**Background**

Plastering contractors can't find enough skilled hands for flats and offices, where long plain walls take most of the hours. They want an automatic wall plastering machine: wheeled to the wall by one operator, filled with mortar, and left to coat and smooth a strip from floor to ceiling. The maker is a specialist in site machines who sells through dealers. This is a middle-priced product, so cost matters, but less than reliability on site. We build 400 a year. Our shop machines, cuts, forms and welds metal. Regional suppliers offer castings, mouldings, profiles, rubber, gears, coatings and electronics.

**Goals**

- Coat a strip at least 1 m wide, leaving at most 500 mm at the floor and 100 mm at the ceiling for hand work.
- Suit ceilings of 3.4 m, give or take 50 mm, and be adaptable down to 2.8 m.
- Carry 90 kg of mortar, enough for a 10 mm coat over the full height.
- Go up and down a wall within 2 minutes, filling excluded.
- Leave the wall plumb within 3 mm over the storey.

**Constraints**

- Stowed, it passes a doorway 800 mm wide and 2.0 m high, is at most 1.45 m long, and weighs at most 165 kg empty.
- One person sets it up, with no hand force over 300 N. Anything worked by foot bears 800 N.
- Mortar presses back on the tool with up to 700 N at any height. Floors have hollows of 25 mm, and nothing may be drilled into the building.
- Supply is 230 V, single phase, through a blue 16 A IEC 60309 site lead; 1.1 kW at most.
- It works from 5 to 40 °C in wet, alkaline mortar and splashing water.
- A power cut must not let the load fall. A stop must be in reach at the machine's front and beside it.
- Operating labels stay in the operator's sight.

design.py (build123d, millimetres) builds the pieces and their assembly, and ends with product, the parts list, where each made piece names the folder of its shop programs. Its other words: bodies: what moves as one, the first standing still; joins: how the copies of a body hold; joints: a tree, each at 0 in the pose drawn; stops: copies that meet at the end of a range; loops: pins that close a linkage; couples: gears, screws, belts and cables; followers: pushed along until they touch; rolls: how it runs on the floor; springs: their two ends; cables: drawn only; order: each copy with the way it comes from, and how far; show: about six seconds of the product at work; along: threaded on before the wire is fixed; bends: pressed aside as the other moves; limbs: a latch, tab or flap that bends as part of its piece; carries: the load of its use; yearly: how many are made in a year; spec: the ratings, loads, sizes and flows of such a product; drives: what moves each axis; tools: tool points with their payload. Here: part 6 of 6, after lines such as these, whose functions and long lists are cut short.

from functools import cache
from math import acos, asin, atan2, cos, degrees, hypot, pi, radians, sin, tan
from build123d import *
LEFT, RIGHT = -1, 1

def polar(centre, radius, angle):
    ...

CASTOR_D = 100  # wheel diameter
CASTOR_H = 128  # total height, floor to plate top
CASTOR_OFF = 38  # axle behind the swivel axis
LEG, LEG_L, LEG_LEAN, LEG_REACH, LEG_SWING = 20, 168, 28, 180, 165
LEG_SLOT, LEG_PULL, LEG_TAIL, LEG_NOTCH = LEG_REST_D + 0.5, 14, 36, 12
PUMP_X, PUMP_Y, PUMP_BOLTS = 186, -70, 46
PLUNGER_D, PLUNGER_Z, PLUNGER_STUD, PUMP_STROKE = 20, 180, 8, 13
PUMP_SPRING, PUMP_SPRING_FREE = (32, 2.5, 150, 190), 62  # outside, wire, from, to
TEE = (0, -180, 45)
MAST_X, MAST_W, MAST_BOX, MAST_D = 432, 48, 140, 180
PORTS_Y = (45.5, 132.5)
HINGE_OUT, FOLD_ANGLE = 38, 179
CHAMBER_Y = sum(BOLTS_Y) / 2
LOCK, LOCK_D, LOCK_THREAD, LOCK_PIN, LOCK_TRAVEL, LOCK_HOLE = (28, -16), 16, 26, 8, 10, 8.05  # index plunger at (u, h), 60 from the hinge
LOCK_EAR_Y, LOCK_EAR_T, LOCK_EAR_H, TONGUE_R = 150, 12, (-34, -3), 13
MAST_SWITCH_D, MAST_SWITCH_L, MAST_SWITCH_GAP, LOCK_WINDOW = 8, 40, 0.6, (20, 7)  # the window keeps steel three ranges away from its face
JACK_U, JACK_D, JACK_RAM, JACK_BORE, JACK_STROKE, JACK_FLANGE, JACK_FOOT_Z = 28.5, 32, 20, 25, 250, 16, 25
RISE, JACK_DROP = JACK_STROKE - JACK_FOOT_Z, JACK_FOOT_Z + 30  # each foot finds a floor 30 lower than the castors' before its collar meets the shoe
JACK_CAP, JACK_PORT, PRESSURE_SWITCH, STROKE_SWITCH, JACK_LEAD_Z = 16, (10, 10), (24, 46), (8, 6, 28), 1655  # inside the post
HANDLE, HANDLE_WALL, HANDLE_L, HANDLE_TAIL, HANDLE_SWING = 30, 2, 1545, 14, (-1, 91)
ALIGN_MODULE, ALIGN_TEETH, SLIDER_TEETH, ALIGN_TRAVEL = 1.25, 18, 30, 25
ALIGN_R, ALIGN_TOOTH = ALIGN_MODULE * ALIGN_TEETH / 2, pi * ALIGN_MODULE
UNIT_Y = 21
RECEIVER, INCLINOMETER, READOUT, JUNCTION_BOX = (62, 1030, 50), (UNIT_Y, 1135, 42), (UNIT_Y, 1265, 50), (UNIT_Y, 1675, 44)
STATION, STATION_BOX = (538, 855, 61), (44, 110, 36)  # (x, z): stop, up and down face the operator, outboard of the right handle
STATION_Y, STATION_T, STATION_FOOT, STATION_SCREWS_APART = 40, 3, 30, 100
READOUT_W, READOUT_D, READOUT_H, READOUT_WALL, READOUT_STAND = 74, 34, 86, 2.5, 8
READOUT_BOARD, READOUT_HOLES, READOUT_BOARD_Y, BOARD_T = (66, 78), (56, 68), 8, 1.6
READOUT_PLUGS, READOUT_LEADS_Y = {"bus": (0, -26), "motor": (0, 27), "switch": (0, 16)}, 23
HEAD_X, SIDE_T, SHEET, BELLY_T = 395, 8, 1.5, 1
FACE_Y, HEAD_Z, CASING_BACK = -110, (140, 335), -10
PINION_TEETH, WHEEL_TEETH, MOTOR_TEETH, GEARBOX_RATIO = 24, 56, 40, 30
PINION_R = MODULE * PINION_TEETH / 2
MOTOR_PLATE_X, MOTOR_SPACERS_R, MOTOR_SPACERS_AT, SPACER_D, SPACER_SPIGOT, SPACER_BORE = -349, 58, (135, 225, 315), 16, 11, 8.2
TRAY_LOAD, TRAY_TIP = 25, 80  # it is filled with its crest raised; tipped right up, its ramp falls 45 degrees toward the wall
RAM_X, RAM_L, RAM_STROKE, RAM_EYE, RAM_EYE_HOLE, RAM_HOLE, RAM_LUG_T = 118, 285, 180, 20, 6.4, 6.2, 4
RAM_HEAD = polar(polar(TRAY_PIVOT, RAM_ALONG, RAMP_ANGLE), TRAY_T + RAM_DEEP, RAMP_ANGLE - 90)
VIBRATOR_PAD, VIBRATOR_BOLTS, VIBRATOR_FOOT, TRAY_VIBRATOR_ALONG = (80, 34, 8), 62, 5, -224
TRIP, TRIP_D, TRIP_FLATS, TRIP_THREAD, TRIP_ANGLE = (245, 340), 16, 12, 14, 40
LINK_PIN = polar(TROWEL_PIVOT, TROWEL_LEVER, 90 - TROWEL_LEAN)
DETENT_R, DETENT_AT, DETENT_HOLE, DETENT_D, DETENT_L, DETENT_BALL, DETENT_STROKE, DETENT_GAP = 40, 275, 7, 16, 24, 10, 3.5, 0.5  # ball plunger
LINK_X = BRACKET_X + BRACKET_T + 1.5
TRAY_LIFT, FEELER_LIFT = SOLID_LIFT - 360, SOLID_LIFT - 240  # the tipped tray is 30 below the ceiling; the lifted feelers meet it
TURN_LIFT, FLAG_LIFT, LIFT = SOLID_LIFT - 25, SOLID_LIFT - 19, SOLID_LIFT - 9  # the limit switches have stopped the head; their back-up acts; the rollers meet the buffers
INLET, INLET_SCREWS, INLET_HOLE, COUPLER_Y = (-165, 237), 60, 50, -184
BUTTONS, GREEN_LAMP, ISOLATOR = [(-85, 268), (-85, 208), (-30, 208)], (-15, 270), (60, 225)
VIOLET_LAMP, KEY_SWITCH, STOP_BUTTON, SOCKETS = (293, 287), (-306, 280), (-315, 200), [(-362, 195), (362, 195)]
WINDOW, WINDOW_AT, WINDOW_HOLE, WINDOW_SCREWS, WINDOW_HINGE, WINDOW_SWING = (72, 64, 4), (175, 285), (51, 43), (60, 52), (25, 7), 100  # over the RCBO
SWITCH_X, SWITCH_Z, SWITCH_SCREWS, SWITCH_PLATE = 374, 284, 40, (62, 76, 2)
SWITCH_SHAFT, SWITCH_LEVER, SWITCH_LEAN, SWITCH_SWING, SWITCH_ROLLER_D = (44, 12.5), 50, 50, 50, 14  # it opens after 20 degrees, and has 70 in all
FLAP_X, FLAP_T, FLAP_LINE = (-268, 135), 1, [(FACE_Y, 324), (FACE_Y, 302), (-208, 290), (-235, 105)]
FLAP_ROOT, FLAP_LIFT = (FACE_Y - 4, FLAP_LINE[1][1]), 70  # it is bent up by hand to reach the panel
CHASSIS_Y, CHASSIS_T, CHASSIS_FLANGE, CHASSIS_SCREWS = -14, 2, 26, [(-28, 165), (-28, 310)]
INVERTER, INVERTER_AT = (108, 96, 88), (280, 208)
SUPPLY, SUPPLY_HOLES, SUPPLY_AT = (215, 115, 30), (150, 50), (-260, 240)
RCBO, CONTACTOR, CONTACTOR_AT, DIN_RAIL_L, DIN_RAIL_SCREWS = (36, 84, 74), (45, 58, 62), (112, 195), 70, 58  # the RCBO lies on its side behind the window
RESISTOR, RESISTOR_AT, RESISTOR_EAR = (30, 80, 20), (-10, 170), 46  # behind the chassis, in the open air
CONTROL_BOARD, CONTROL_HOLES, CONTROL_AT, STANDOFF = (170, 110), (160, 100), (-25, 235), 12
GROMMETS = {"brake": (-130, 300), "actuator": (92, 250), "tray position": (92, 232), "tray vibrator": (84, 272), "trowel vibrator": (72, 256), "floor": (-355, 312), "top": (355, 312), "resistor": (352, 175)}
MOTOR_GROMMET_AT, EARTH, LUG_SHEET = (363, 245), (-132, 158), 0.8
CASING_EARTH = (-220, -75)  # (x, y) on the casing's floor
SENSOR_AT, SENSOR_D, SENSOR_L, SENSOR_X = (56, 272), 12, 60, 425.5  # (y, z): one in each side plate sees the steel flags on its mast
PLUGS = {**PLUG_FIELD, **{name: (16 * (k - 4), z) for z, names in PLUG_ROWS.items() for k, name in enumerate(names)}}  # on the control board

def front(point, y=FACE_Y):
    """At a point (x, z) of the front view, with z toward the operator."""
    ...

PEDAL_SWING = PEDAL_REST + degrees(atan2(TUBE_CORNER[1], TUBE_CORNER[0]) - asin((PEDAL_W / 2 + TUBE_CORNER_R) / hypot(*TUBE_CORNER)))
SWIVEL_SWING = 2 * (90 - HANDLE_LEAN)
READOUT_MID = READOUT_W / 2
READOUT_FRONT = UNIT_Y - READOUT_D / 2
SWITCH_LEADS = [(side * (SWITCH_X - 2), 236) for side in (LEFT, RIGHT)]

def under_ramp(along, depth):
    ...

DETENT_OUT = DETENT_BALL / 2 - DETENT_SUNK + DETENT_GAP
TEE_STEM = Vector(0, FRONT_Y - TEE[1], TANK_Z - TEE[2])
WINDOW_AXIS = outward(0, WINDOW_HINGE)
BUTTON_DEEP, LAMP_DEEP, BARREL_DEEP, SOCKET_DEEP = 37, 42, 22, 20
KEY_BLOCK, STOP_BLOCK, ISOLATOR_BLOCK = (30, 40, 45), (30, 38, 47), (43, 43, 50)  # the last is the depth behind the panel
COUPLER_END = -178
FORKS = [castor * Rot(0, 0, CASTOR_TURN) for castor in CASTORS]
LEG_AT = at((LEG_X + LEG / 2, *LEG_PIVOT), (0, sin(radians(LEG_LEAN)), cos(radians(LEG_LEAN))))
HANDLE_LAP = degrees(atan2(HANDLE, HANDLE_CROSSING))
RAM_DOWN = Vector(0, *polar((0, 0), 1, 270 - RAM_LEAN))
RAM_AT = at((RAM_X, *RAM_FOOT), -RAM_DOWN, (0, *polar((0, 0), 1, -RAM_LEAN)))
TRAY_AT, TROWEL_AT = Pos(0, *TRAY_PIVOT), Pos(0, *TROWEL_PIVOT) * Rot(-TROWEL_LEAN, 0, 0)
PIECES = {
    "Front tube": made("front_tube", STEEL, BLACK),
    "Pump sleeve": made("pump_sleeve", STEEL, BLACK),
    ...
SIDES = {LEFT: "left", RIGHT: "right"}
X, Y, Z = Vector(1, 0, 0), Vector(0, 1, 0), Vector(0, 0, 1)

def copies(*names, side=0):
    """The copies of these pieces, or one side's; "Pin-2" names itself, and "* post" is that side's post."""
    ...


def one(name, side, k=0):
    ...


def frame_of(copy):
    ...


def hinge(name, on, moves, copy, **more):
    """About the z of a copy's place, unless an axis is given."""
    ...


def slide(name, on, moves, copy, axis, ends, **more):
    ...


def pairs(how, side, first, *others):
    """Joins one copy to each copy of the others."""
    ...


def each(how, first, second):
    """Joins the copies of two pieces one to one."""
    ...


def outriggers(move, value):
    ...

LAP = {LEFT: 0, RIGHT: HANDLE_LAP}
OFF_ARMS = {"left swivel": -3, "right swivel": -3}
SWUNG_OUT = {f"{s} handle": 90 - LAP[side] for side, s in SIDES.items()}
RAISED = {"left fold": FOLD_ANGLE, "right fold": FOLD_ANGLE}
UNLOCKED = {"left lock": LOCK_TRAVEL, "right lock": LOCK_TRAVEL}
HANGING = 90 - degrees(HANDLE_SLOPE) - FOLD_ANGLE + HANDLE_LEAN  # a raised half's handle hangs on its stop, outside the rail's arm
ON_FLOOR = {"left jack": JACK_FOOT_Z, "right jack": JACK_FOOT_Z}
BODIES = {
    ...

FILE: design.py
    "head": copies(
        "* side plate", "Tie bar", "Tie screw", "Beam", "Beam end", "Beam lug", "Beam screw", "Roller stud", "Stud washer", "Stud screw", "Roller inner ring", "Wear pad",
        "Wear pad screw", "Bearing housing", "Housing screw", "Shaft bearing outer ring", "Motor plate", "Motor spacer", "Gear guard", "Gear guard rim", "Motor plate screw", "Motor plate washer", "Motor plate nut", "Gearbox case", "Gearbox screw",
        "Motor stator", "Motor brake", "Motor cowl", "Motor screw", "Actuator pin-1", "Actuator nut-1", "Tray bush", "* cheek", "Cheek back", "Cheek spacer", "Cheek washer", "Cheek screw",
        "* wing plate", "Wing strip", "Wing screw", "Wing bolt", "Wing nut", "Top sensor", "Motor grommet", "Tunnel seal", "Braking resistor", "Resistor screw", "Window frame", "Window screw",
        "Trowel screw", "Trowel nut", "Pinion guard", "Pinion guard back", "Pinion guard screw", "Trip bush", "Trip shim", "Detent body", "Stop screw", "Floor sensor", "Sensor nut",
        "Chassis", "Chassis screw", "Grommet", "Earth lug", "Earth screw", "Earth stud", "Earth nut", "Inverter", "Power supply", "Supply screw", "DIN rail", "RCBO", "Contactor", "Switchgear screw", "Breaker spacer", "Breaker screw", "Standoff",
        "Control board", "Board screw", "Casing", "Casing seal", "Tunnel half", "Casing screw", "Trim", "Trim screw", "Deep housing", "Shallow housing", "Housing step", "Lower housing screw",
        "Panel", "Name plate", "Blind grommet", "Front screw", "Push button", "Green lamp", "Isolator", "Violet lamp", "Key switch", "Stop button", "Mast socket", "Button nut", "Panel nut",
        "Isolator contacts", "Key contacts", "Stop contacts", "Inlet", "Coupler", "Inlet screw",
        "Guard handle", "Guard handle screw", "Switch plate", "Switch plate screw", "Limit switch", "Lead grommet", "Switch screw", "Flap", "Flap screw"),
    "cross shaft": copies("Cross shaft", "Shaft bearing inner ring", "Pinion key", "Wheel key", "Rack pinion", "Gear wheel", "Wheel set screw", "Pinion washer-1", "Pinion washer-2", "Pinion screw-1", "Pinion screw-2"),
    "gearbox output": copies("Gearbox output", "Motor pinion", "Pinion washer-3", "Pinion screw-3"),
    "rotor": copies("Motor rotor", "Gearbox input"),
    "tray": copies("Tray pan", "Tray wall", "Tray rib", "Tray lug", "Tray boss", "Tray screw", "Vibrator pad-1", "Vibrator-1", "Vibrator screw-1", "Vibrator screw-2", "Actuator pin-2", "Actuator nut-2"),
    "actuator": copies("Actuator housing"),
    "actuator rod": copies("Actuator rod"),
    "trowel": copies("Trowel", "Trowel apron", "Trowel tube", "Trowel end", "Trowel bracket", "Trowel bush", "Vibrator pad-2", "Vibrator-2", "Vibrator screw-3", "Vibrator screw-4", "Link screw-2", "Link screw-4"),
    "trip arms": copies("Trip shaft", "Trip arm", "Grip pin", "Trip washer", "Trip screw", "Trip roller screw", "Arm nut", "Link screw-1", "Link screw-3"),
}

JOINTS = [
    hinge("pedal", "frame", "pedal", "Pedal screw-1", range=[0, PEDAL_SWING], holds_by="hand"),
    slide("pump", "frame", "plunger", "Pump plunger-1", -Z, [0, PUMP_STROKE]),
    # With their feet on the floor, the jacks push the masts up the tails, 4 a stroke, until the pads press on the ceiling: 1900 N each at 60 bar, with a full tray.
    # Under a stepped ceiling the oil goes on to the loose mast; the rail flexes and the head tilts on its wear pads to suit
    slide("rise", "frame", "masts", "Guide strip-3", Z, [0, RISE], after=ON_FLOOR),
    hinge("window", "head", "window lid", "Window lid-1", at=(front(WINDOW_AT) * WINDOW_AXIS).position, axis=-X, range=[0, WINDOW_SWING], holds_by="hand"),
    slide("lift", "masts", "head", "Guide roller-3", Z, [0, LIFT], after={**SWUNG_OUT, **RAISED}),
    hinge("cross shaft", "head", "cross shaft", "Cross shaft-1"),
    hinge("gearbox output", "head", "gearbox output", "Gearbox output-1"),
    hinge("rotor", "head", "rotor", "Motor rotor-1"),
    # The tray tips in step with the climb, and so lifts its mortar over the lip. The head waits at the first flag until the actuator's potentiometer reads the tray down again;
    # the 7 litres that stand in and over the trowel's wedge coat the last 335, which take 5.
    hinge("tray", "head", "tray", "Tray screw-2", axis=-X, range=[0, TRAY_TIP], after=SWUNG_OUT),
    hinge("actuator swing", "head", "actuator", "Actuator pin-1"),
    {"name": "actuator stroke", "type": "slide", "on": "actuator", "moves": "actuator rod", "at": RAM_AT.position, "axis": -RAM_DOWN, "range": [0, RAM_STROKE]},
    # The arms are lifted by hand for the climb, and the ceiling pushes them down. At 6 degrees the cranks pass centre and lock the trowel; at 4.5 the limit switches open, with
    # 33 of climb in hand, of which the head needs 8 to stop. The detents draw the arms home, clear of the ceiling, and the head goes down.
    hinge("trip", "head", "trip arms", "Trip shaft-1", axis=-X, range=[0, TRIP_ANGLE], after=SWUNG_OUT, holds_by=["Detent ball-2", "Trip arm-2"]),
    hinge("trowel", "head", "trowel", "Trowel screw-2"),
]
STOPS = [
    {"joint": "pump", "at": 0, "between": ["Pump plunger-1", "Pump body-1"]},
    {"joint": "pump", "at": PUMP_STROKE, "between": ["Pump plunger-1", "Pump body-1"]},
    {"joint": "pedal", "at": 0, "between": ["Pedal-1", "Pump body-1"]},
    {"joint": "pedal", "at": PEDAL_SWING, "between": ["Pedal-1", "Front tube-1"]},
    {"joint": "rise", "at": 0, "between": ["Jack barrel-2", "Post shoe-2"]},
    {"joint": "rise", "at": RISE, "between": ["Jack barrel-2", "Jack ram-2"]},
    {"joint": "window", "at": 0, "between": ["Window lid-1", "Window frame-1"]},
    {"joint": "lift", "at": 0, "between": ["Guide roller-3", "Buffer-3"]},
    {"joint": "lift", "at": LIFT, "between": ["Guide roller-4", "Buffer-4"]},
    {"joint": "trip", "at": 0, "between": ["Trip arm-2", "Stop screw-3"]},
    {"joint": "trip", "at": TRIP_ANGLE, "between": ["Trip arm-2", "Stop screw-4"]},
]
LOOPS = [{"between": ["actuator rod", "tray"], "at": [RAM_X, *RAM_HEAD], "axis": X}]
COUPLES = [
    {"follows": "cross shaft", "drive": "lift", "ratio": degrees(1 / PINION_R), "between": ["Rack pinion-2", "Post rack-3"]},  # each pinion climbs four racks in turn
    {"follows": "gearbox output", "drive": "cross shaft", "ratio": -WHEEL_TEETH / MOTOR_TEETH, "between": ["Motor pinion-1", "Gear wheel-1"]},
    {"follows": "rotor", "drive": "gearbox output", "ratio": GEARBOX_RATIO, "between": ["Gearbox input-1", "Gearbox output-1"], "unit": True},
]
DRIVES = [
    {"joint": "lift", "by": ["Motor stator-1", "Motor rotor-1"], "rated": 2000, "peak": 4000, "speed": 84, "brake": True},  # the inverter's torque limit sets these, for the sake of the teeth
    {"joint": "tray", "by": ["Actuator housing-1", "Actuator rod-1"], "rated": 167, "peak": 167, "speed": 4, "brake": True},  # the brake is its self-locking screw
    {"joint": "rise", "by": ["Jack barrel-2", "Jack ram-2"], "rated": 7800, "peak": 7800, "speed": 4, "brake": True},  # both jacks at 80 bar, a stroke of the pedal a second; the pump's check valve holds them
]
# Screws without a lock nut that a vibrator shakes or a pivot turns are set in thread locker
JOINS = [
    *pairs("weld", 0, "Front tube-1", "Pump sleeve", "Side tube", "Castor pad-1", "Castor pad-3", "Outrigger plate"),
    *pairs("weld", 0, "Rear tube-1", "Castor pad-2", "Castor pad-4"),
    *each("weld", "Side tube", "Mast plate"), *each("weld", "Mast plate", "Post shoe"), *each("weld", "Post shoe", "Post tail"), ["Pedal-1", "Pedal tread-1", "weld"],
    *each("glue", "Stop block", "Buffer"), *pairs("crimp", 0, "Right post-1", "Strip rivet nut"), *each("press", "Pivot plate", "Swivel stop"), *each("press", "Coupling", "Coupling pin"),
    *each("weld", "* wing plate", "Wing strip"), ["Chassis-1", "Tunnel seal-1", "glue"], ["Right post-1", "Label strip-1", "glue"],
    *pairs("weld", 0, "Rail-1", "Rail arm"), *each("weld", "Rail arm", "Rail foot"), *each("weld", "Rail arm", "Rail strut"), *each("weld", "Rail strut", "Strut foot"),
    *each("solder", "Readout board", "Readout digits"), *each("glue", "Slider", "Ceiling pad"),
    *each("press", "* end plate", "Pinion bush"), *each("press", "Swivel", "Handle pin"), *each("weld", "Handle", "Handle strip"),
    ["Gear guard-1", "Gear guard rim-1", "weld"], *each("weld", "Pinion guard", "Pinion guard back"), *pairs("weld", 0, "Beam-1", "Beam end", "Beam lug"),
    *each("press", "Roller stud", "Roller inner ring"), *each("press", "Bearing housing", "Shaft bearing outer ring"), *pairs("press", 0, "Cross shaft-1", "Shaft bearing inner ring"),
    *each("press", "* side plate", "Tray bush"), *each("press", "* side plate", "Trip bush"), *each("press", "Trowel bracket", "Trowel bush"), *each("press", "Trip arm", "Grip pin"),
    *pairs("weld", 0, "Tray pan-1", "Tray wall", "Tray rib", "Tray lug", "Vibrator pad-1"), *each("weld", "Tray wall", "Tray boss"),
    *pairs("weld", 0, "Trowel-1", "Trowel apron", "Trowel tube", "Trowel end", "Trowel bracket", "Vibrator pad-2"),
    *pairs("weld", 0, "Deep housing-1", "Shallow housing", "Housing step"),
    *pairs("weld", 0, "Casing-1", "Tunnel half"), ["Tunnel half-1", "Tunnel half-2", "weld"], ["Casing-1", "Name plate-1", "glue"], ["Casing-1", "Casing seal-1", "glue"],
    ["Casing-1", "Earth stud-1", "press"], *pairs("press", 0, "Chassis-1", "Standoff"), ["DIN rail-1", "RCBO-1", "clamp"], ["DIN rail-2", "Contactor-1", "clamp"],
    ["Isolator-1", "Isolator contacts-1", "clamp"], ["Key switch-1", "Key contacts-1", "clamp"], ["Stop button-1", "Stop contacts-1", "clamp"], *each("clamp", "Jack barrel", "Stroke switch"),
]

for k in range(1, 5):
    BODIES.update({f"fork {k}": [f"Castor fork-{k}"], f"wheel {k}": [f"Castor wheel-{k}"], f"roller {k}": [f"Guide roller-{k}"]})
    JOINTS += [
        hinge(f"swivel {k}", "frame", f"fork {k}", f"Castor fork-{k}"),
        hinge(f"wheel {k}", f"fork {k}", f"wheel {k}", f"Castor wheel-{k}", at=(FORKS[k - 1] * Pos(-CASTOR_OFF, 0, CASTOR_D / 2 - CASTOR_H)).position, axis=Plane(FORKS[k - 1]).y_dir),
        hinge(f"roller {k}", "head", f"roller {k}", f"Guide roller-{k}"),
    ]

for side, s in SIDES.items():
    mine = lambda *names: copies(*names, side=side)
    swing = [end - LAP[side] for end in HANDLE_SWING]
    BODIES.update({
        f"{s} outrigger": mine("Outrigger leg", "Outrigger foot", "Outrigger nut"),
        f"{s} ram": mine("Jack ram", "Jack foot"),
        f"{s} lock pin": mine("Lock pin"),
        f"{s} ball": mine("Detent ball"),
        f"{s} upper mast": mine("* upper mast", "Upper rack", "Upper rack screw", "Upper rack dowel", "Upper block screw", "Fold leaf screw", "Fold lug", "Hinge barrel", "Lock tongue", "Lock body", "Lock nut",
                                "Fold screw", *mine("Mast pin")[2:], "* mast top", "Top rack", "Top rack screw", "Top rack dowel", "Splice plate", "Splice screw",
                                *(one(name, side, 1) for name in ("Stop block", "Buffer", "Hinge leaf", "Hinge nut plate", "Keeper screw")), *(("Flag", "Flag screw") if side == RIGHT else ()),
                                "Pivot plate", "Pivot rivet nut", "Swivel stop", "Pivot plate screw", "Motor angle", "Motor angle screw", "Align motor", "Align motor screw", "Motor guard",
                                "Guard screw", "Rod steady", "Steady screw", "* end plate", "End plate screw", "Pinion bush", "Wear sheet", "Slider screw"),
        f"{s} swivel": mine("Swivel", "Swivel washer", "Swivel screw", "Handle pin"),
        f"{s} handle": mine("Handle", "Handle strip", "Handle screw"),
        f"{s} rod": mine("Align motor shaft", "Coupling", "Coupling pin", "Coupling screw", "Align rod", "Spring pin", "Align pinion"),
        f"{s} slider": mine("Slider", "Ceiling pad"),
        f"{s} link": mine("Trip link", "Link bush"),
        f"{s} trip roller": mine("Trip roller"),
        f"{s} switch lever": mine("Switch lever"),
    })
    JOINTS += [
        {"name": f"{s} outrigger", "type": "turn-slide", "on": "frame", "moves": f"{s} outrigger", "at": frame_of(one("Outrigger leg", side)).from_local_coords((0, 0, -LEG_PULL)), "axis": Plane(LEG_AT).z_dir, "about": X,
         "range": {"slide": [0, LEG_PULL], "turn": [0, LEG_SWING]}, "after": {**SWUNG_OUT, f"{s} outrigger.slide": LEG_PULL}, "holds_by": mine("Outrigger plate", "Outrigger leg")},  # the wave washer presses them together
        slide(f"{s} jack", "frame", f"{s} ram", one("Jack ram", side), -Z, [0, JACK_FOOT_Z], holds_by=mine("Jack ram", "Jack barrel")),  # the oil drives the ram against its return spring down to the floor, which is level here; the rest of its stroke is the rise
        slide(f"{s} lock", f"{s} upper mast", f"{s} lock pin", one("Lock pin", side), Y, [0, LOCK_TRAVEL]),
        slide(f"{s} detent", "head", f"{s} ball", one("Detent ball", side), side * X, [-DETENT_OUT, DETENT_STROKE - DETENT_OUT]),
        hinge(f"{s} fold", "masts", f"{s} upper mast", one("Hinge pin", side), axis=-side * Y, range=[0, FOLD_ANGLE], after={**SWUNG_OUT, **UNLOCKED}, holds_by=mine("Lock pin", "Lock ear")),
        hinge(f"{s} swivel", f"{s} upper mast", f"{s} swivel", one("Swivel", side), axis=-side * Y, range=[HANGING, HANGING + SWIVEL_SWING], after=SWUNG_OUT, holds_by="hand"),
        hinge(f"{s} handle", f"{s} swivel", f"{s} handle", one("Handle pin", side), axis=side * frame_of(one("Handle pin", side)).z_dir, range=swing, holds_by="hand",
              after={**OFF_ARMS, f"{SIDES[-side]} handle": 90 - LAP[-side]}),
        slide(f"{s} align", f"{s} upper mast", f"{s} slider", one("Slider", side), Y, [-ALIGN_TRAVEL, ALIGN_TRAVEL]),
        hinge(f"{s} rod", f"{s} upper mast", f"{s} rod", one("Align rod", side)),
        hinge(f"{s} link", "trip arms", f"{s} link", one("Link screw", side)),
        hinge(f"{s} trip roller", "trip arms", f"{s} trip roller", one("Trip roller", side)),
        hinge(f"{s} switch", "head", f"{s} switch lever", one("Switch lever", side), axis=X, range=[0, SWITCH_SWING]),
    ]
    STOPS += [
        *({"joint": f"{s} outrigger.slide", "at": end, "between": [one("Outrigger leg", side), one("Outrigger rest", side)]} for end in (0, LEG_PULL)),
        {"joint": f"{s} outrigger.turn", "at": 0, "between": [one("Outrigger leg", side), one("Outrigger rest", side, 1)]},
        {"joint": f"{s} jack", "at": 0, "between": mine("Jack ram", "Jack barrel")},
        *({"joint": f"{s} swivel", "at": end, "between": mine("Swivel", "Swivel stop")} for end in (HANGING, HANGING + SWIVEL_SWING)),
        *({"joint": f"{s} handle", "at": end, "between": mine("Handle", "Swivel")} for end in swing),
        {"joint": f"{s} fold", "at": 0, "between": [one("Hinge leaf", side, 1), one("Post lug", side)]},
        {"joint": f"{s} fold", "at": FOLD_ANGLE, "between": mine("* upper mast", "* post")},
        *({"joint": f"{s} align", "at": way * ALIGN_TRAVEL, "between": [one("Slider", side), one("Slider screw", side, k)]} for k, way in enumerate((1, -1))),
    ]
    LOOPS.append({"between": [f"{s} link", "trowel"], "at": [side * LINK_X, *LINK_PIN], "axis": X})
    COUPLES.append({"follows": f"{s} rod", "drive": f"{s} align", "ratio": -side * degrees(1 / ALIGN_R), "between": mine("Align pinion", "Slider")})
    DRIVES.append({"joint": f"{s} align", "by": mine("Align motor", "Align motor shaft"), "rated": 880, "peak": 880, "speed": 5.9, "brake": True})  # the brake is its self-locking worm
    JOINS += [
        [one("Side tube", side), one("Castor pad", side, 1), "weld"],
        *pairs("weld", side, one("Hinge leaf", side), "Post lug", "Lock ear"), *pairs("weld", side, one("Hinge leaf", side, 1), "Fold lug", "Lock tongue"), *pairs("weld", side, one("Hinge barrel", side), "Fold lug"),
        *pairs("press", side, one("Post tail", side), "Guide pin"), *([one("Guide strip", side, k // 2), pin, "press"] for k, pin in enumerate(mine("Guide pin"))),
        *pairs("press", side, one("* post", side), *mine("Mast pin")[:2], *mine("Post rack dowel")[1::2]), *([one("Post rack", side, k // 2), dowel, "press"] for k, dowel in enumerate(mine("Post rack dowel"))),
        *pairs("press", side, one("* upper mast", side), *mine("Mast pin")[2:], one("Upper rack dowel", side)), *pairs("press", side, one("Upper rack", side), "Upper rack dowel"),
        [one("* mast top", side), one("Top rack dowel", side), "press"], *pairs("press", side, one("Top rack", side), "Top rack dowel"),
        *pairs("crimp", side, one("* post", side), "Rail rivet nut"), *pairs("crimp", side, one("* upper mast", side), "Pivot rivet nut"),
        [one("Spring pin", side), one("Align pinion", side), "press"],
        *pairs("press", side, one("Trip link", side), "Link bush"),
    ]


# Order of assembly

def put(names, way=None, travel=0, side=0):
    step = {"put": copies(*names.split(", "), side=side)}
    return step if way is None else {**step, "path": way} if isinstance(way, list) else {**step, "from": way, "travel": travel}


def fit(name, travel=60, side=0, back=False):
    """Steps that bring each copy in along its own axis."""
    ways = {}
    for copy in copies(*name.split(", "), side=side):
        ways.setdefault(tuple(round(v, 4) for v in frame_of(copy).z_dir * (-1 if back else 1)), []).append(copy)
    return [{"put": names, "from": way, "travel": travel} for way, names in ways.items()]


def group(name, steps, way=None, travel=0):
    """Built aside, then brought in."""
    return [{"group": name, "steps": steps}, put("@" + name, way, travel)]


def base_steps():
    steps = [put("Front tube"), put("Pump sleeve", Z, 60), put("Side tube", Z, 60), put("Castor pad", Z, 60), put("Rear tube", Z, 60)]
    for side, s in SIDES.items():
        out = side * X
        steps += [put("Outrigger plate", out, 100, side), *group(f"{s} tail", [put("Post shoe", side=side), put("Post tail", Z, 20, side), put("Mast plate", -out, 20, side)], out, 150)]
        steps += [put("Guide strip", Z, 400, side), *fit("Guide pin", 150, side)]
    steps += [*(put(f"Castor plate-{k}, Castor fork-{k}, Castor wheel-{k}", -Z, 150) for k in range(1, 5)), *fit("Castor bolt", 150)]
    steps += [put("Castor nut", [13 * Z, side * 260 * X], side=side) for side in SIDES]
    pump = [put("Pump body, Pump plunger"), put("Hose tee", -TEE_STEM, 40), *fit("Accumulator", 40), *fit("Pump spring", 80), *fit("Plunger cap", 60)]
    pedal = [put("Pedal"), *fit("Pedal tread", 20)]
    return steps + [*group("pump", pump, [90 * Y, -250 * Z]), *fit("Pump bolt", 100), *group("pedal", pedal, Z, 320), put("Pedal screw", [45 * X, 320 * Z]), put("Pedal nut", [-20 * X, 320 * Z])]


def stop_steps(side, k, out):
    """The stop block of the post, k = 0, or of the mast's top."""
    block_, buffer = one("Stop block", side, k), one("Buffer", side, k)
    return [*group(f"{SIDES[side]} stop {k + 1}", [put(block_), *fit(buffer, 20, back=True)], -out, 40), *fit(("Post block screw", "Upper block screw")[k], 40, side)]


def post_steps(side):
    s, out = SIDES[side], side * X
    leaf = [put(one("Hinge leaf", side)), put("Post lug", out, 80, side), put("Lock ear", -out, 20, side)]
    readout = [put("Readout housing", side=side), *fit("Readout grommet", 20, side), *group(f"{s} readout board", [put("Readout board", side=side), put("Readout digits", -Y, 20, side)], Y, 50), put("Readout lid", Y, 50, side), *fit("Readout screw", side=side)]
    jack = [put("Jack barrel, Jack ram", side=side), put("Stroke switch", Z, 320, side), *fit("Pressure switch", 40, side)]
    own = [put("Flag", -out, 40, side), *fit("Flag screw", 40, side)] if side == LEFT else [
        *fit("Strip rivet nut", 100), *fit("Post strip, Label strip, Post plate", 100), *fit("Strip bolt", 100)]
    station = "Stop station, Stop station button" if side == LEFT else "Control station, Station stop"
    own += [put("Station bracket", out, 100, side), *fit("Bracket screw", 120, side), put(station, -Y, 100), *fit("Station screw", 100, side)]
    post = [
        put("* post", side=side), *fit(", ".join(copies("Mast pin", side=side)[:2]), 30), *fit("Rail rivet nut", 30, side), *(put(one("Post rack", side, k), -out, 40) for k in (0, 1)),
        *fit("Post rack dowel", 80, side, True), *fit("Post rack screw", 80, side), *stop_steps(side, 0, out), *fit("Post screw", 40, side),
        put(one("Hinge nut plate", side), Z, 100), *fit(one("Keeper screw", side), 30), *group(f"{s} post leaf", leaf, out, 60), *fit("Post leaf screw", 100, side),
        *group(f"{s} mast switch", [put("Mast switch", side=side), *fit("Mast switch nut", 40, side)], [-20 * Z, 80 * Y]), *fit("Post grommet", 20, side), *group(f"{s} jack", jack, -Z, 450), *fit("Jack screw", 80, side),
        put("Line receiver, Inclinometer, Junction box, Handle clip", out, 100, side), *group(f"{s} readout", readout, out, 100), *fit("Unit screw", 100, side), *fit("Clip screw", 100, side), *own,
    ]
    return [
        *group(f"{s} post", post, Z, 450), put("Jack foot", [-18 * Z, 150 * out], side=side),
        *group(f"{s} outrigger", [put("Outrigger leg", side=side), *group(f"{s} outrigger foot", [put("Outrigger foot", side=side), *fit("Outrigger nut", 40, side, True)], Plane(LEG_AT).z_dir, 40)], out, 150),
        put("Outrigger rest", out, 150, side), put("Wave washer", out, 150, side), put("Outrigger clamp", out, 150, side), *fit("Outrigger screw", 150, side),
    ]


def side_steps(side):
    out = side * X
    return [
        put("* side plate", side=side), put("Trip bush", out, 30, side), put("Tray bush", -out, 30, side), put("Bearing housing", out, 40, side), *fit("Housing screw", 40, side),
        put("Shaft bearing outer ring, Shaft bearing inner ring", out, 40, side), put("Roller stud", out, 80, side), *fit("Stud washer", 30, side), *fit("Stud screw", 40, side),
        *(put(f"{one('Roller inner ring', side, k)}, {one('Guide roller', side, k)}", out, 30) for k in (0, 1)),
        put("Wear pad", out, 60, side), *fit("Wear pad screw", 40, side), *fit("Stop screw", 70, side), put("Detent body, Detent ball", -out, 40, side),
        *group(f"{SIDES[side]} sensor", [put("Floor sensor" if side == LEFT else "Top sensor"), *fit(one("Sensor nut", side), 60)], out, 80), *fit(one("Sensor nut", side, 1), 60),
    ]


def head_steps():
    shaft = [put("Cross shaft"), *fit("Wheel key", 20), put("Gear wheel", -X, 120), *fit("Wheel set screw")]
    drive = [
        put("Gearbox case, Gearbox output, Gearbox input"), put("Motor stator, Motor rotor, Motor brake, Motor cowl", X, 60), *fit("Motor screw", 200),
        put("Motor plate", -X, 60), *fit("Gearbox screw"), put("Motor pinion", -X, 40), *fit("Pinion washer-3", 20), *fit("Pinion screw-3", 30),
    ]
    beam = [put("Beam"), put("Beam end-1", -X, 20), put("Beam end-2", X, 20), put("Beam lug", Y, 60), put("Actuator housing, Actuator rod", Y, 80), put("Actuator pin-1", X, 320), put("Actuator nut-1", -X, 520)]
    tray = [
        put("Tray pan"), put("Tray rib", -Z, 150), put("Tray lug", -Z, 150), *fit("Vibrator pad-1", 30), *(put(name, side * X, 60, side) for name in ("Tray wall", "Tray boss") for side in SIDES),
        *fit("Vibrator-1", 30), *fit("Vibrator screw-1, Vibrator screw-2"),
    ]
    trowel = [
        put("Trowel"), put("Trowel apron", Z, 30), put("Trowel tube", -Y, 60), put("Trowel bracket", -Y, 60), put("Vibrator pad-2", -Y, 60), *(put("Trowel end", side * X, 20, side) for side in SIDES),
        *(put("Trowel bush", [-side * 20 * X, -100 * Y], side=side) for side in SIDES), put("Vibrator-2", -Y, 100), *fit("Vibrator screw-3, Vibrator screw-4", 100),
    ]
    casing = [
        put("Casing"), put("Earth stud", -Z, 20), put("Tunnel half-1", Y, 120), put("Tunnel half-2", Y, 120), put("Earth lug-2", Z, 40), *fit("Earth nut-2", 40), put("Casing seal", [-10 * Z, 40 * Y]),
        put("Trim", Z, 20), put("Panel, Name plate", -Y, 20), put("Push button, Green lamp, Isolator, Violet lamp, Key switch, Stop button, Mast socket", -Y, 70),
        *fit("Button nut, Panel nut", 120), put("Isolator contacts, Key contacts, Stop contacts", Y, 120),
        put("Inlet, Coupler", -Y, 60), *fit("Inlet screw", 120), put("Guard handle, Lead grommet, Blind grommet", -Y, 120), *fit("Guard handle screw", 120), *fit("Front screw", 120),
        put("Window frame, Window lid", -Y, 120), *fit("Window screw", 120),
    ]
    chassis = [put("Chassis"), put("Standoff", Y, 20), put("Earth lug-1", -Y, 40), *fit("Earth screw"), *fit("Earth nut-1", 20), put("Power supply", -Y, 60), *fit("Supply screw", 20)]
    chassis += [put("Tunnel seal", -Y, 60), put("Braking resistor", Y, 30), *fit("Resistor screw", 40)]
    steps = [
        *group("left side", side_steps(LEFT)), *group("cross shaft", shaft, X, 120), put("Motor spacer", X, 900),
        *group("gear guard", [put("Gear guard"), put("Gear guard rim", -X, 20)], X, 900), *group("drive", drive, X, 900),
        *fit("Motor plate washer-1, Motor plate washer-3, Motor plate washer-5", 120), *fit("Motor plate screw", 120),
        *(put(copy, [20 * X, Vector(0, *polar((0, 0), 200, angle))]) for k, angle in enumerate(MOTOR_SPACERS_AT, 1) for copy in (f"Motor plate washer-{2 * k}", f"Motor plate nut-{k}")),
        put("Tie bar", Y, 200), *group("right side", side_steps(RIGHT), X, 80), *fit("Tie screw", 80), *group("beam", beam, RAM_DOWN, 320), *fit("Beam screw", 80),
        *(put("Pinion key", [-20 * Y, side * 60 * X], side=side) for side in SIDES), put("Trip shaft", X, 900),
        *group("chassis", chassis, -Y, 150), put("Chassis screw-1, Chassis screw-2", [20 * X, -120 * Y]), put("Chassis screw-3, Chassis screw-4", [-20 * X, -120 * Y]),
        put("Grommet, Motor grommet, Inverter, Breaker spacer", -Y, 150), *group("breaker", [put("DIN rail-1"), put("RCBO", Z, 80)], -Y, 150), *fit("Breaker screw", 150),
        *group("contactor", [put("DIN rail-2"), put("Contactor", X, 80)], -Y, 150), *fit("Switchgear screw", 150),
        put("Control board", -Y, 150), *fit("Board screw", 150),
    ]
    for side in SIDES:
        out = side * X
        steps += [
            put("Cheek spacer", Z, 120, side), put("Cheek back", [-10 * out, 250 * Z], side=side), put("* cheek", [-10 * out, 250 * Z], side=side), put("Cheek screw", [-60 * out, 250 * Z], side=side),
            put("Trip shim", out, 250, side), *group(f"{SIDES[side]} trip arm", [put("Trip arm", side=side), *fit("Grip pin", 20, side)], out, 250), put("Trip washer", out, 250, side), put("Trip screw", out, 250, side),
        ]
    steps += [*group("tray", tray, Z, 400), put("Actuator pin-2", [70 * X, 340 * RAM_DOWN]), put("Actuator nut-2", [-20 * X, 340 * RAM_DOWN]), *group("trowel", trowel, Y, 150)]
    for side, s in SIDES.items():
        out = side * X
        steps += [
            put("Tray screw", [30 * out, 120 * Y], side=side), put("Trowel screw", [40 * out, -30 * Y, -250 * Z], side=side), put("Trowel nut", [-20 * out, -15 * Y, -250 * Z], side=side),
            *group(f"{s} link", [put("Trip link", side=side), put("Link bush", -out, 20, side)], [50 * out, -30 * Y, -320 * Z]), put("Link screw", [50 * out, -30 * Y, -320 * Z], side=side),
            put(one("Arm nut", side, 1), [-30 * out, 15 * Y, -320 * Z]), *group(f"{s} wing", [put("* wing plate", side=side), put("Wing strip", -Z, 30, side)], Z, 200), *fit("Wing screw", 200, side),
            *(put(name, [30 * frame_of(one(name, side)).z_dir, 250 * Z], side=side) for name in ("Cheek washer", "Wing bolt")), put("Wing nut", [12 * frame_of(one("Wing nut", side)).z_dir, -450 * Z], side=side),
        ]
    return steps + [
        *group("lower housing", [put("Deep housing"), put("Housing step", X, 20), put("Shallow housing", X, 20)], -Z, 150), *fit("Lower housing screw", 60),
        *group("casing", casing, -Y, 250), *fit("Casing screw", 150), *fit("Trim screw", 40), put("Flap", -Y, 150), *fit("Flap screw", 150),
        put("Switch plate", -Y, 100), *fit("Switch plate screw", 150), *(put("Limit switch, Switch lever", side * X, 100, side) for side in SIDES), *fit("Switch screw", 150),
        put("Trip roller", Z, 200), *(put("Trip roller screw", [-40 * side * X, 200 * Z], side=side) for side in SIDES), *fit("Arm nut-1, Arm nut-3", 40),
    ]


def upper_steps(side):
    s, mast = SIDES[side], frame_of(one("* upper mast", side))
    up, out = mast.z_dir, side * mast.x_dir
    leaf = [put(one("Hinge leaf", side, 1)), put("Fold lug", out, 80, side), put("Hinge barrel", out, 50, side), put("Lock tongue", -out, 20, side)]
    motor = [
        put("Motor angle", side=side), put("Align motor, Align motor shaft", -up, 40, side), *fit("Align motor screw", 60, side), put("Coupling", up, 60, side),
        *fit("Coupling pin", 60, side, True),
    ]
    pivot = [put("Pivot plate", side=side), *fit("Swivel stop", 20, side), put("Swivel", -Y, 20, side), put("Swivel washer", Y, 20, side), put("Swivel screw", Y, 20, side)]
    pins, screws = copies("Mast pin", side=side), copies("Splice screw", side=side)
    top = [
        put("* mast top", side=side), put("Top rack", -out, 40, side), *fit("Top rack dowel", 80, side, True), *fit("Top rack screw", 80, side), *stop_steps(side, 1, out),
        *([put("Flag", -out, 40, side), *fit("Flag screw", 40, side)] if side == RIGHT else []), put("Rod steady", out, 80, side), *fit("Steady screw", 80, side),
        put("* end plate", up, 40, side), *fit("End plate screw", 40, side), put("Pinion bush", up, 30, side),
        *group(f"{s} align rod", [put("Align rod", side=side), put("Align pinion", up, 60, side), *fit("Spring pin", 40, side)], up, 1150),
        put("Wear sheet", up, 30, side), put("Slider", up, 30, side), *fit("Slider screw", 40, side), put("Ceiling pad", up, 30, side),
    ]
    upper = [
        put("* upper mast", side=side), *fit(", ".join(pins[2:]), 30), put("Upper rack", -out, 40, side), *fit("Upper rack dowel", 80, side, True), *fit("Upper rack screw", 80, side),
        *fit("Fold screw", 40, side), *fit("Pivot rivet nut", 30, side), *group(f"{s} pivot", pivot, -Y, 20),
        *fit("Pivot plate screw", 40, side), put(one("Hinge nut plate", side, 1), -up, 100), *fit(one("Keeper screw", side, 1), 30), *group(f"{s} fold leaf", leaf, out, 60), *fit("Fold leaf screw", 100, side),
        *group(f"{s} align motor", motor, out, 80), *fit("Motor angle screw", 80, side), put("Splice plate", up, 100, side), *fit(", ".join(screws[:2]), 80),
        *group(f"{s} mast top", top, up, 250), *fit(", ".join(screws[2:]), 80), *fit("Coupling screw", 120, side), put("Motor guard", out, 80, side), *fit("Guard screw", 80, side),
    ]
    lock = [put("Lock body, Lock pin", side=side), *fit("Lock nut", 40, side, True)]
    return [*group(f"{s} upper mast", upper, side * X, 250), *fit("Hinge pin", 400, side), *fit("Hinge nut", 300, side), *group(f"{s} lock", lock, Y, 300)]


def guard_steps(side):
    welded = [put("Pinion guard", side=side), put("Pinion guard back", Y, 20, side)]
    return [*group(f"{SIDES[side]} pinion guard", welded, side * X, 250), *fit("Pinion guard screw", 250, side)]


def handle_steps(side):
    handle = frame_of(one("Handle", side))
    welded = [put("Handle", side=side), put("Handle strip", side * handle.x_dir, 20, side), *fit("Handle screw", 20, side)]
    return [*group(f"{SIDES[side]} handle", welded, [30 * handle.z_dir, 40 * handle.x_dir * side, -300 * Y]), put("Handle pin", [45 * frame_of(one("Handle pin", side)).z_dir, -300 * Y], side=side)]


RAIL_STEPS = [put("Rail"), put("Rail arm", Y, 30), put("Rail strut", -Z, 200), put("Rail foot, Strut foot", Y, 20), put("Rail pin", Z, 40), *fit("Rail pin screw"), *fit("Rail top screw")]
ORDER = [
    *base_steps(), *post_steps(LEFT), *post_steps(RIGHT), *group("head", head_steps(), Z, 1900),
    *(put(one(name, side) if name == "Rack pinion" else f"{name}-{(side + 3) // 2}", side * X, 250) for side in SIDES for name in ("Rack pinion", "Pinion washer", "Pinion screw")),
    *guard_steps(LEFT), *guard_steps(RIGHT),
    *upper_steps(LEFT), *upper_steps(RIGHT), *group("cross rail", RAIL_STEPS, -Y, 300), *(put("Rail screw", [-24 * Y, side * 200 * X], side=side) for side in SIDES), *handle_steps(LEFT), *handle_steps(RIGHT),
]


# Cables

def run(body, d, *points):
    """Stations along straight runs, with bends of a little over three diameters."""
    points = [Vector(point) for point in points]
    ways = [(b - a).normalized() for a, b in zip(points, points[1:])]
    stations = [[body, points[0], ways[0]]]
    for corner, before, after in zip(points[1:], ways, ways[1:]):
        reach = max(3.1 * d * tan(radians(before.get_angle(after)) / 2), d)
        stations += [[body, corner - before * reach, before], [body, corner + after * reach, after]]
    return stations + [[body, points[-1], ways[-1]]]


def coil(body, pitch, *points):
    """Stations of a cable that is wound about a smooth line."""
    line = Edge.make_spline([Vector(point) for point in points])
    count, stations = 4 * round(line.length / pitch), []
    for k in range(count + 1):
        along = line.tangent_at(k / count)
        out = along.cross(Y).normalized().rotate(Axis((0, 0, 0), along), 90 * k)
        stations.append([body, line.position_at(k / count) + out * COIL_R, along.cross(out) + along * (pitch / 2 / pi / COIL_R)])
    return stations


def cable(d, *stretches, finish="black rubber"):
    return {"d": d, "finish": finish, "through": [station for stretch in stretches for station in stretch]}


def wire(d, *points, finish="black rubber"):
    return cable(d, run("head", d, *points), finish=finish)


def from_board(name):
    """Out of a plug on the control board, to the lane between the board and the panel."""
    x, z = (a + b for a, b in zip(CONTROL_AT, PLUGS[name]))
    return (x, CHASSIS_Y + CHASSIS_T - STANDOFF - BOARD_T, z), (x, LANE_Y, z)


def into(device, depth):
    """To the back of a device on the panel."""
    return (device[0], LANE_Y, device[1]), (device[0], FACE_Y + depth, device[1])


def via(name, y=4):
    """Through the chassis, by a grommet of its own."""
    x, z = GROMMETS[name]
    return (x, LANE_Y, z), (x, y, z)


COIL_R, LANE_Y, RECEIVER_FOOT = 12.5, -52, RECEIVER[1] - 42.5
STATION_LEAD = (STATION[0] - 14, STATION_Y - STATION_BOX[2] / 2)
PRESSURE_TOP, STROKE_TOP = frame_of("Pressure switch-1").origin.Z + PRESSURE_SWITCH[1], frame_of("Stroke switch-1").origin.Z + STROKE_SWITCH[2] / 2

OVER_TUNNEL = lambda y, z: [(85, LANE_Y, z - 5), (115, y, z), (205, y, z), (228, y, z + 16), (345, y, z + 16)]
TRAY_LEAD = lambda x, along: TRAY_AT * Pos(x, *under_ramp(along, 33))
ACTUATOR_ENTRIES = [(RAM_AT * Pos(38, -17, z)).position for z in (88, 72)]
RCBO_ENDS, CONTACTOR_ENDS = [WINDOW_AT[0] + way * RCBO[1] / 2 for way in (-1, 1)], [CONTACTOR_AT[1] + way * CONTACTOR[1] / 2 for way in (-1, 1)]

# Supply: 230 V, 10 A from the inlet through the isolator and the RCBO to the contactor and to the 24 V supply. Chassis and casing each have their earth wire and stud.
# 230 V rail behind two poles of the contactor: inverter, 4.2 A, which drives the lift motor (3.3 A) by the 9 mm cable, with the motor's earth. Its resistor takes what the sinking head gives back.
# 24 V rail, 8.8 A: control board. Its 5 V rail, 0.5 A, feeds the controller and the RS-485 bus.
# Switched 24 V rail, behind the contactor's third pole: brake, vibrators, actuator, sensors, masts and the violet lamp.
# The stop buttons on the head and on both posts lie in series with the contactor's coil: any one, or a cut cable, stops all drives, and the brake falls in.
# The brake, 1 A, lies in series with the inverter's brake relay, which closes only while the motor has torque, and with a low-side switch. The controller reads the relay.
# Other low-side switches of the control board, each with its own lead: two vibrators 1.3 A each, contactor coil 0.13 A, green lamp. Up and down go to the inverter.
# Bridge of the control board, 6 A, limited to 3.3 A and cooled by the ground plane: tray actuator, 2.8 A; its potentiometer has a lead and an input of its own.
# Inputs of the control board, each with its own lead: three buttons, key switch, two limit switches (ceiling; they open, in series), floor sensor, top sensor.
# The top sensor's second flag turns the head round 10 below the buffers if the limit switches haven't. The descent ends by itself 175 above the bottom, clear of feet; the rest runs only while down is held.
# Each coiled cable, 24 V behind a 2 A fuse, and RS-485: line receiver, inclinometer, readout board. Each also carries its post's stop, and the right one up and down.
# Each readout board: bridge, limited to 1.2 A, for the align motor (1 A) and inputs for its encoder by the short coiled lead; input for the junction box.
# The mast switch closes only on the lock's pin, home in the ear. In the junction box it lies in series with the jack's pressure switch and stroke switch: the mast is locked and clamped.
# The head climbs, and the green lamp is lit, only while both masts report that. If it is lost, the head stops, the readout flashes, and the head goes down only while down is held.
CABLES = [
    cable(9, [["head", [INLET[0], COUPLER_Y, INLET[1] + COUPLER_END], -Z]],
          [["frame", [x, y, z], Vector(*way, 0)] for x, y, z, way in (
              (-135, -245, 4.5, (1, -1.6)), (-40, -341, 4.5, (1, -0.6)), (174, -408, 4.5, (1, -0.2)), (374, -427, 4.5, (1, 0)), (545, -365, 4.5, (0.6, 1)),
              (515, -270, 4.5, (-1, 0.3)), (440, -305, 4.5, (-0.3, -1)), (490, -395, 14, (1, -0.7)), (689, -470, 4.5, (1, -0.3)))], finish="grey plastic"),
    wire(7, (INLET[0], -91.5, INLET[1]), (INLET[0], -68, INLET[1]), (ISOLATOR[0] - ISOLATOR_BLOCK[0] / 2, -68, ISOLATOR[1])),
    wire(4, (INLET[0], -91.5, INLET[1] - 14), (INLET[0], -62, INLET[1] - 14), (EARTH[0], -62, 215), (EARTH[0], CHASSIS_Y - 3, 200), (EARTH[0], CHASSIS_Y - 3, EARTH[1] + 17), finish="green plastic"),
    wire(4, (INLET[0] - 12, -91.5, INLET[1] - 8), (INLET[0] - 12, CASING_EARTH[1], INLET[1] - 8), (INLET[0] - 12, CASING_EARTH[1], 144.2), (CASING_EARTH[0] + 17, CASING_EARTH[1], 144.2), finish="green plastic"),
    wire(7, (ISOLATOR[0], -72, ISOLATOR[1] + ISOLATOR_BLOCK[1] / 2), (ISOLATOR[0], -72, 294), (RCBO_ENDS[0], -50, 294)),
    wire(5, (RCBO_ENDS[1], -60, 293), (240, -60, 293), (240, -30, 325), (CONTACTOR_AT[0], -30, 325), (CONTACTOR_AT[0], -35, 262), (145, -35, 232), (145, -35, 148), (CONTACTOR_AT[0], -35, 148), (CONTACTOR_AT[0], -35, CONTACTOR_ENDS[0])),
    wire(7, (CONTACTOR_AT[0], -42, CONTACTOR_ENDS[1]), (CONTACTOR_AT[0], -42, 246), (INVERTER_AT[0] - INVERTER[0] / 2, -42, 246)),
    wire(5, (RCBO_ENDS[1], -62, 277), (250, -62, 277), (250, -44, 325), (60, -44, 325), (-160, -28, 320), (-160, -28, SUPPLY_AT[1] + SUPPLY[1] / 2)),
    wire(9, (334, -45, MOTOR_GROMMET_AT[1]), (MOTOR_GROMMET_AT[0], -45, MOTOR_GROMMET_AT[1]), (MOTOR_GROMMET_AT[0], 33, MOTOR_GROMMET_AT[1]), (-118, 33, 260), (-118, 33, 229)),
    wire(5, (334, LANE_Y, GROMMETS["resistor"][1]), *via("resistor", 6), (RESISTOR_AT[0] + RESISTOR[1] / 2, 2, RESISTOR_AT[1])),
    wire(5, *from_board("supply"), (-120, -30, 222), (SUPPLY_AT[0] + SUPPLY[0] / 2, -30, 222)),
    wire(5, *from_board("rail"), (-60, -57, 170), (70, -57, 170), (84, -62, 250), (126, -50, 250), (126, -50, CONTACTOR_ENDS[1])),
    wire(5, *from_board("brake"), *via("brake"), (-160, 22, 245), (-160, 22, 215)),
    *(cable(5, run("head", 5, *from_board(name), *via(name, y), (104, y, 200 - 14 * k), (170, 110, 190 - 14 * k)), [["actuator", entry + Vector(36, -20, 16), (0, 1, -1)], ["actuator", entry, -X]])
      for k, (name, y, entry) in enumerate(zip(("actuator", "tray position"), (16, 4), ACTUATOR_ENTRIES))),
    cable(5, run("head", 5, *from_board("tray vibrator"), *via("tray vibrator", 284), (81, 284, 350)),
          run("tray", 5, TRAY_LEAD(81, -60).position, TRAY_LEAD(81, TRAY_VIBRATOR_ALONG).position, TRAY_LEAD(24, TRAY_VIBRATOR_ALONG).position)),
    cable(5, run("head", 5, *from_board("trowel vibrator"), *via("trowel vibrator", 280)), run("trowel", 5, (72, 327, 280), (72, 327, 300), (24, 327, 300))),
    wire(3, *from_board("contactor"), (98, -66, 262), (98, -66, CONTACTOR_AT[1] + 22)),
    wire(4, *from_board("relay"), *OVER_TUNNEL(-70, 243)[:2], (226, -70, 243)),
    wire(4, *from_board("post"), *OVER_TUNNEL(-80, 252), (SOCKETS[1][0] + 6, -64, 225), (SOCKETS[1][0] + 6, -64, SOCKETS[1][1]), (SOCKETS[1][0] + 6, FACE_Y + SOCKET_DEEP, SOCKETS[1][1])),
    wire(4, *from_board("inverter"), *OVER_TUNNEL(-78, 243)[:2], (226, -78, 243)),
    wire(4, *from_board("stop"), (-200, LANE_Y, 172), (-260, -70, STOP_BUTTON[1]), (STOP_BUTTON[0] + STOP_BLOCK[0] / 2, -70, STOP_BUTTON[1])),
    wire(3, (STOP_BUTTON[0] - STOP_BLOCK[0] / 2, -70, SOCKETS[0][1]), (SOCKETS[0][0] + 6, -70, SOCKETS[0][1]), (SOCKETS[0][0] + 6, FACE_Y + SOCKET_DEEP, SOCKETS[0][1])),  # on to the left post's stop
    *(wire(5, *from_board(name), *way, *via(name, 15), (side * 345, 15, SENSOR_AT[1]), (side * 345, *SENSOR_AT), (side * (SENSOR_X - SENSOR_L), *SENSOR_AT))
      for side, name, way in ((LEFT, "floor", []), (RIGHT, "top", [(90, -58, 314)]))),
    wire(3, *from_board("key"), *into(KEY_SWITCH, KEY_BLOCK[2])),
    *(wire(3, *from_board(name), *into(device, BUTTON_DEEP - SHEET)) for name, device in zip(("up", "down", "start"), BUTTONS)),
    wire(3, *from_board("green lamp"), *into(GREEN_LAMP, LAMP_DEEP - SHEET)),
    wire(3, *from_board("violet lamp"), (110, -99, 257), (212, -99, 257), (250, LANE_Y, VIOLET_LAMP[1]), *into(VIOLET_LAMP, LAMP_DEEP)),
    wire(4, *from_board("left mast"), (-200, LANE_Y, 162), (SOCKETS[0][0], LANE_Y, 162), *into(SOCKETS[0], SOCKET_DEEP)),
    wire(4, *from_board("right mast"), *OVER_TUNNEL(-86, 248), (SOCKETS[1][0], -64, 225), (SOCKETS[1][0], -64, SOCKETS[1][1]), into(SOCKETS[1], SOCKET_DEEP)[1]),
]

for side, s in SIDES.items():
    flip = lambda *points: [(side * x, y, z) for x, y, z in points]
    lead_x, lead_z = SWITCH_LEADS[1]
    inner = [(-330, LANE_Y, lead_z), (-lead_x, -70, lead_z)] if side == LEFT else [*OVER_TUNNEL(-93, 248)[:4], (330, -93, 264), (350, -76, 255), (lead_x, -76, lead_z)]
    loop = [(470, -45, 118), (520, -22, 98), (556, 0, 150), (540, 12, 270), (526, 20, 420), (524, 25, 680)] if side == LEFT else [(478, -45, 150), (505, -25, 190), (503, 5, 300), (500, 15, 450), (500, 18, 700)]
    tail = [(*STATION_LEAD, 760), (*STATION_LEAD, STATION[1] - STATION_BOX[1] / 2)] if side == LEFT else [(504, STATION_LEAD[1], 735), (*STATION_LEAD, 770), (*STATION_LEAD, STATION[1] - STATION_BOX[1] / 2)]
    switch = frame_of(one("Mast switch", side)).origin
    x, board_y = MAST_X + MAST_W + READOUT_STAND + READOUT_MID, READOUT_FRONT + READOUT_BOARD_Y + BOARD_T
    to_readout = lambda plug, y: [(x, end, READOUT[1] + READOUT_PLUGS[plug][1]) for end in (y, board_y)]
    jack, reed = (MAST_X + JACK_U, CHAMBER_Y), (MAST_X + JACK_U, CHAMBER_Y - JACK_D / 2 - 4)
    motor = frame_of(one("Align motor", side))
    encoder = motor.from_local_coords((0, -102, -16.5))
    CABLES += [
        wire(4, *from_board(f"{s} switch"), *inner, *flip((lead_x, -124.5, lead_z), (lead_x, -124.5, SWITCH_Z - 32))),
        cable(4, run("head", 4, *flip((SOCKETS[1][0], FACE_Y - 28, SOCKETS[1][1]), (SOCKETS[1][0], -170, SOCKETS[1][1]), (412, -170, 205), (412, -95, 222), (412, -95, 202))),
              run("masts", 4, *flip((438, -66, 168), (438, -66, 146))), coil("masts", 7, *flip(*loop)), run("masts", 4, *flip(*tail))),
        cable(4, run("masts", 4, *flip((512, RECEIVER[0], 1072.5), (505, RECEIVER[0], INCLINOMETER[1]), (505, UNIT_Y + 16, INCLINOMETER[1])))),
        cable(4, run("masts", 4, *flip((506, 27, 1171), (506, 27, 1180), (x, 27, 1203), *to_readout("bus", 27)))),
        cable(3, run("masts", 3, *flip(*to_readout("switch", 29.1)[::-1], (x, 29.1, 1330), (490, 44, 1400), (490, 44, 1590), (500, 26, 1625), (500, 26, JUNCTION_BOX[1] - 38)))),
        cable(3, run("masts", 3, *flip((492, UNIT_Y + 16, 1680), (492, LOCK_EAR_Y, 1680), (switch.X * side, LOCK_EAR_Y, 1680), (switch.X * side, LOCK_EAR_Y, switch.Z - MAST_SWITCH_L)))),
        cable(3, run("masts", 3, *flip((*jack, PRESSURE_TOP), (*jack, JACK_LEAD_Z), (505, CHAMBER_Y, JACK_LEAD_Z), (505, UNIT_Y + 16, JACK_LEAD_Z)))),
        cable(3, run("masts", 3, *flip((*reed, STROKE_TOP), (*reed, PRESSURE_TOP - 14), (jack[0], CHAMBER_Y - PRESSURE_SWITCH[0] / 2 + 1, PRESSURE_TOP - 14)))),
        cable(4, run("masts", 4, *flip(*to_readout("motor", 25.5)[::-1], (x, 25.5, 1330), (498, 18, 1400))),
              coil("masts", 9, *flip((497, 20, 1450), (498, 20, 1540), (515, 20, 1585), (538, 20, 1560))),
              [[f"{s} upper mast", encoder + Vector(0, -28, 45), -Z], [f"{s} upper mast", encoder, Y]]),
        # The hose to the jack passes under the side tube, and its slack pays out as the mast rises
        cable(11, run("frame", 11, *flip((95, *TEE[1:]), (116, *TEE[1:]), (190, -50, TEE[2]), (250, -50, TEE[2]))),
              [["frame", flip(point)[0], way] for point, way in (((380, -100, 28), side * X), ((450, -108, 28), side * X), ((500, -60, 42), Y))], run("masts", 11, *flip((465, 10, 62), (465, PORTS_Y[0] - 9, 62)))),
    ]
CABLES += [cable(4, run("masts", 4, *((side * x, y, z) for x, y, z in ((*STATION_LEAD, STATION[1] + STATION_BOX[1] / 2), (*STATION_LEAD, 932), (512, RECEIVER[0], 962), (512, RECEIVER[0], RECEIVER_FOOT))))) for side in SIDES]

product = {
    "name": "Automatic wall plastering machine",
    "yearly": 400,
    "pieces": PIECES,
    "bodies": BODIES,
    "joins": JOINS,
    "joints": JOINTS,
    "stops": STOPS,
    "loops": LOOPS,
    "couples": COUPLES,
    "followers": [{"joint": "pump", "between": ["Plunger cap-1", "Pedal-1"], "toward": -1},
                  *({"joint": f"{s} {joint}", "between": copies(piece, "Trip arm", side=side), "toward": 1} for side, s in SIDES.items() for joint, piece in (("switch", "Switch lever"), ("detent", "Detent ball")))],
    "bends": [copies("Handle clip", "Handle", side=side) for side in SIDES],
    "limbs": [{"name": "flap", "of": "Flap-1", "box": [[FLAP_X[0] - 1, FLAP_LINE[-1][0] - 5, FLAP_LINE[-1][1] - 5], [FLAP_X[1] + 1, FLAP_ROOT[0], FLAP_ROOT[1] + 1]],
               "at": [0, *FLAP_ROOT], "axis": -X, "range": [0, FLAP_LIFT]}],
    "drives": DRIVES,
    # Filled at TRAY_LOAD, level with its crest and against the wall, the tray holds 45 litres with its wings and the trowel's wedge: a strip of 12 mm; a thicker one takes a refill.
    "tools": [{"on": "Tray pan-1", "at": [0, 130, 400], "payload_kg": 90}],
    "springs": [{"copy": "Pump spring-1", "from": ["frame", [PUMP_X, PUMP_Y, PUMP_SPRING[2]]], "to": ["plunger", [PUMP_X, PUMP_Y, PUMP_SPRING[3]]]}],
    "rolls": {"along": [0, 1, 0], "wheels": [[f"wheel {k}", f"Castor wheel-{k}"] for k in range(1, 5)]},  # the castors swivel into line first
    "carries": [{"on": ["Tray pan-1"], "newtons": 900}],
    "cables": CABLES,
    "order": ORDER,
    "show": [
        {"move": {**OFF_ARMS, "right handle": 1}, "seconds": 0.1},
        *({"move": {handle: SWUNG_OUT[handle]}, "seconds": 0.3} for handle in ("right handle", "left handle")),
        {"move": {**UNLOCKED, **outriggers("slide", LEG_PULL)}, "seconds": 0.15},
        {"move": {**RAISED, "left swivel": HANGING, "right swivel": HANGING, **outriggers("turn", LEG_SWING)}, "seconds": 1.4},
        {"move": {**dict.fromkeys(UNLOCKED, 0), "left handle": 0, "right handle": -HANDLE_LAP, **ON_FLOOR, "pedal": PEDAL_SWING}, "seconds": 0.5},
        {"move": {"rise": 120, "pedal": 0}, "seconds": 0.5},
        {"move": {"left align": 20, "right align": -20, "trip": TRIP_ANGLE, "tray": TRAY_LOAD}, "seconds": 0.4},
        {"move": {"lift": TRAY_LIFT, "tray": TRAY_TIP}, "seconds": 1.5, "steady": True},
        {"move": {"tray": 0}, "seconds": 0.4},
        {"move": {"lift": FEELER_LIFT}, "seconds": 0.1, "steady": True},
        {"move": {"lift": TURN_LIFT, "trip": 0}, "seconds": 0.2, "steady": True},
        {"move": {"lift": 0}, "seconds": 1.2, "steady": True},
    ],
    "spec": {"grams": 130000, "volts": 230, "watts": 1100, "loads": [{"on": "Trowel-1", "newtons": 700, "way": [0, -1, 0]}, {"on": "Pedal tread-1", "newtons": 800, "way": [0, 0, -1]}]},
}
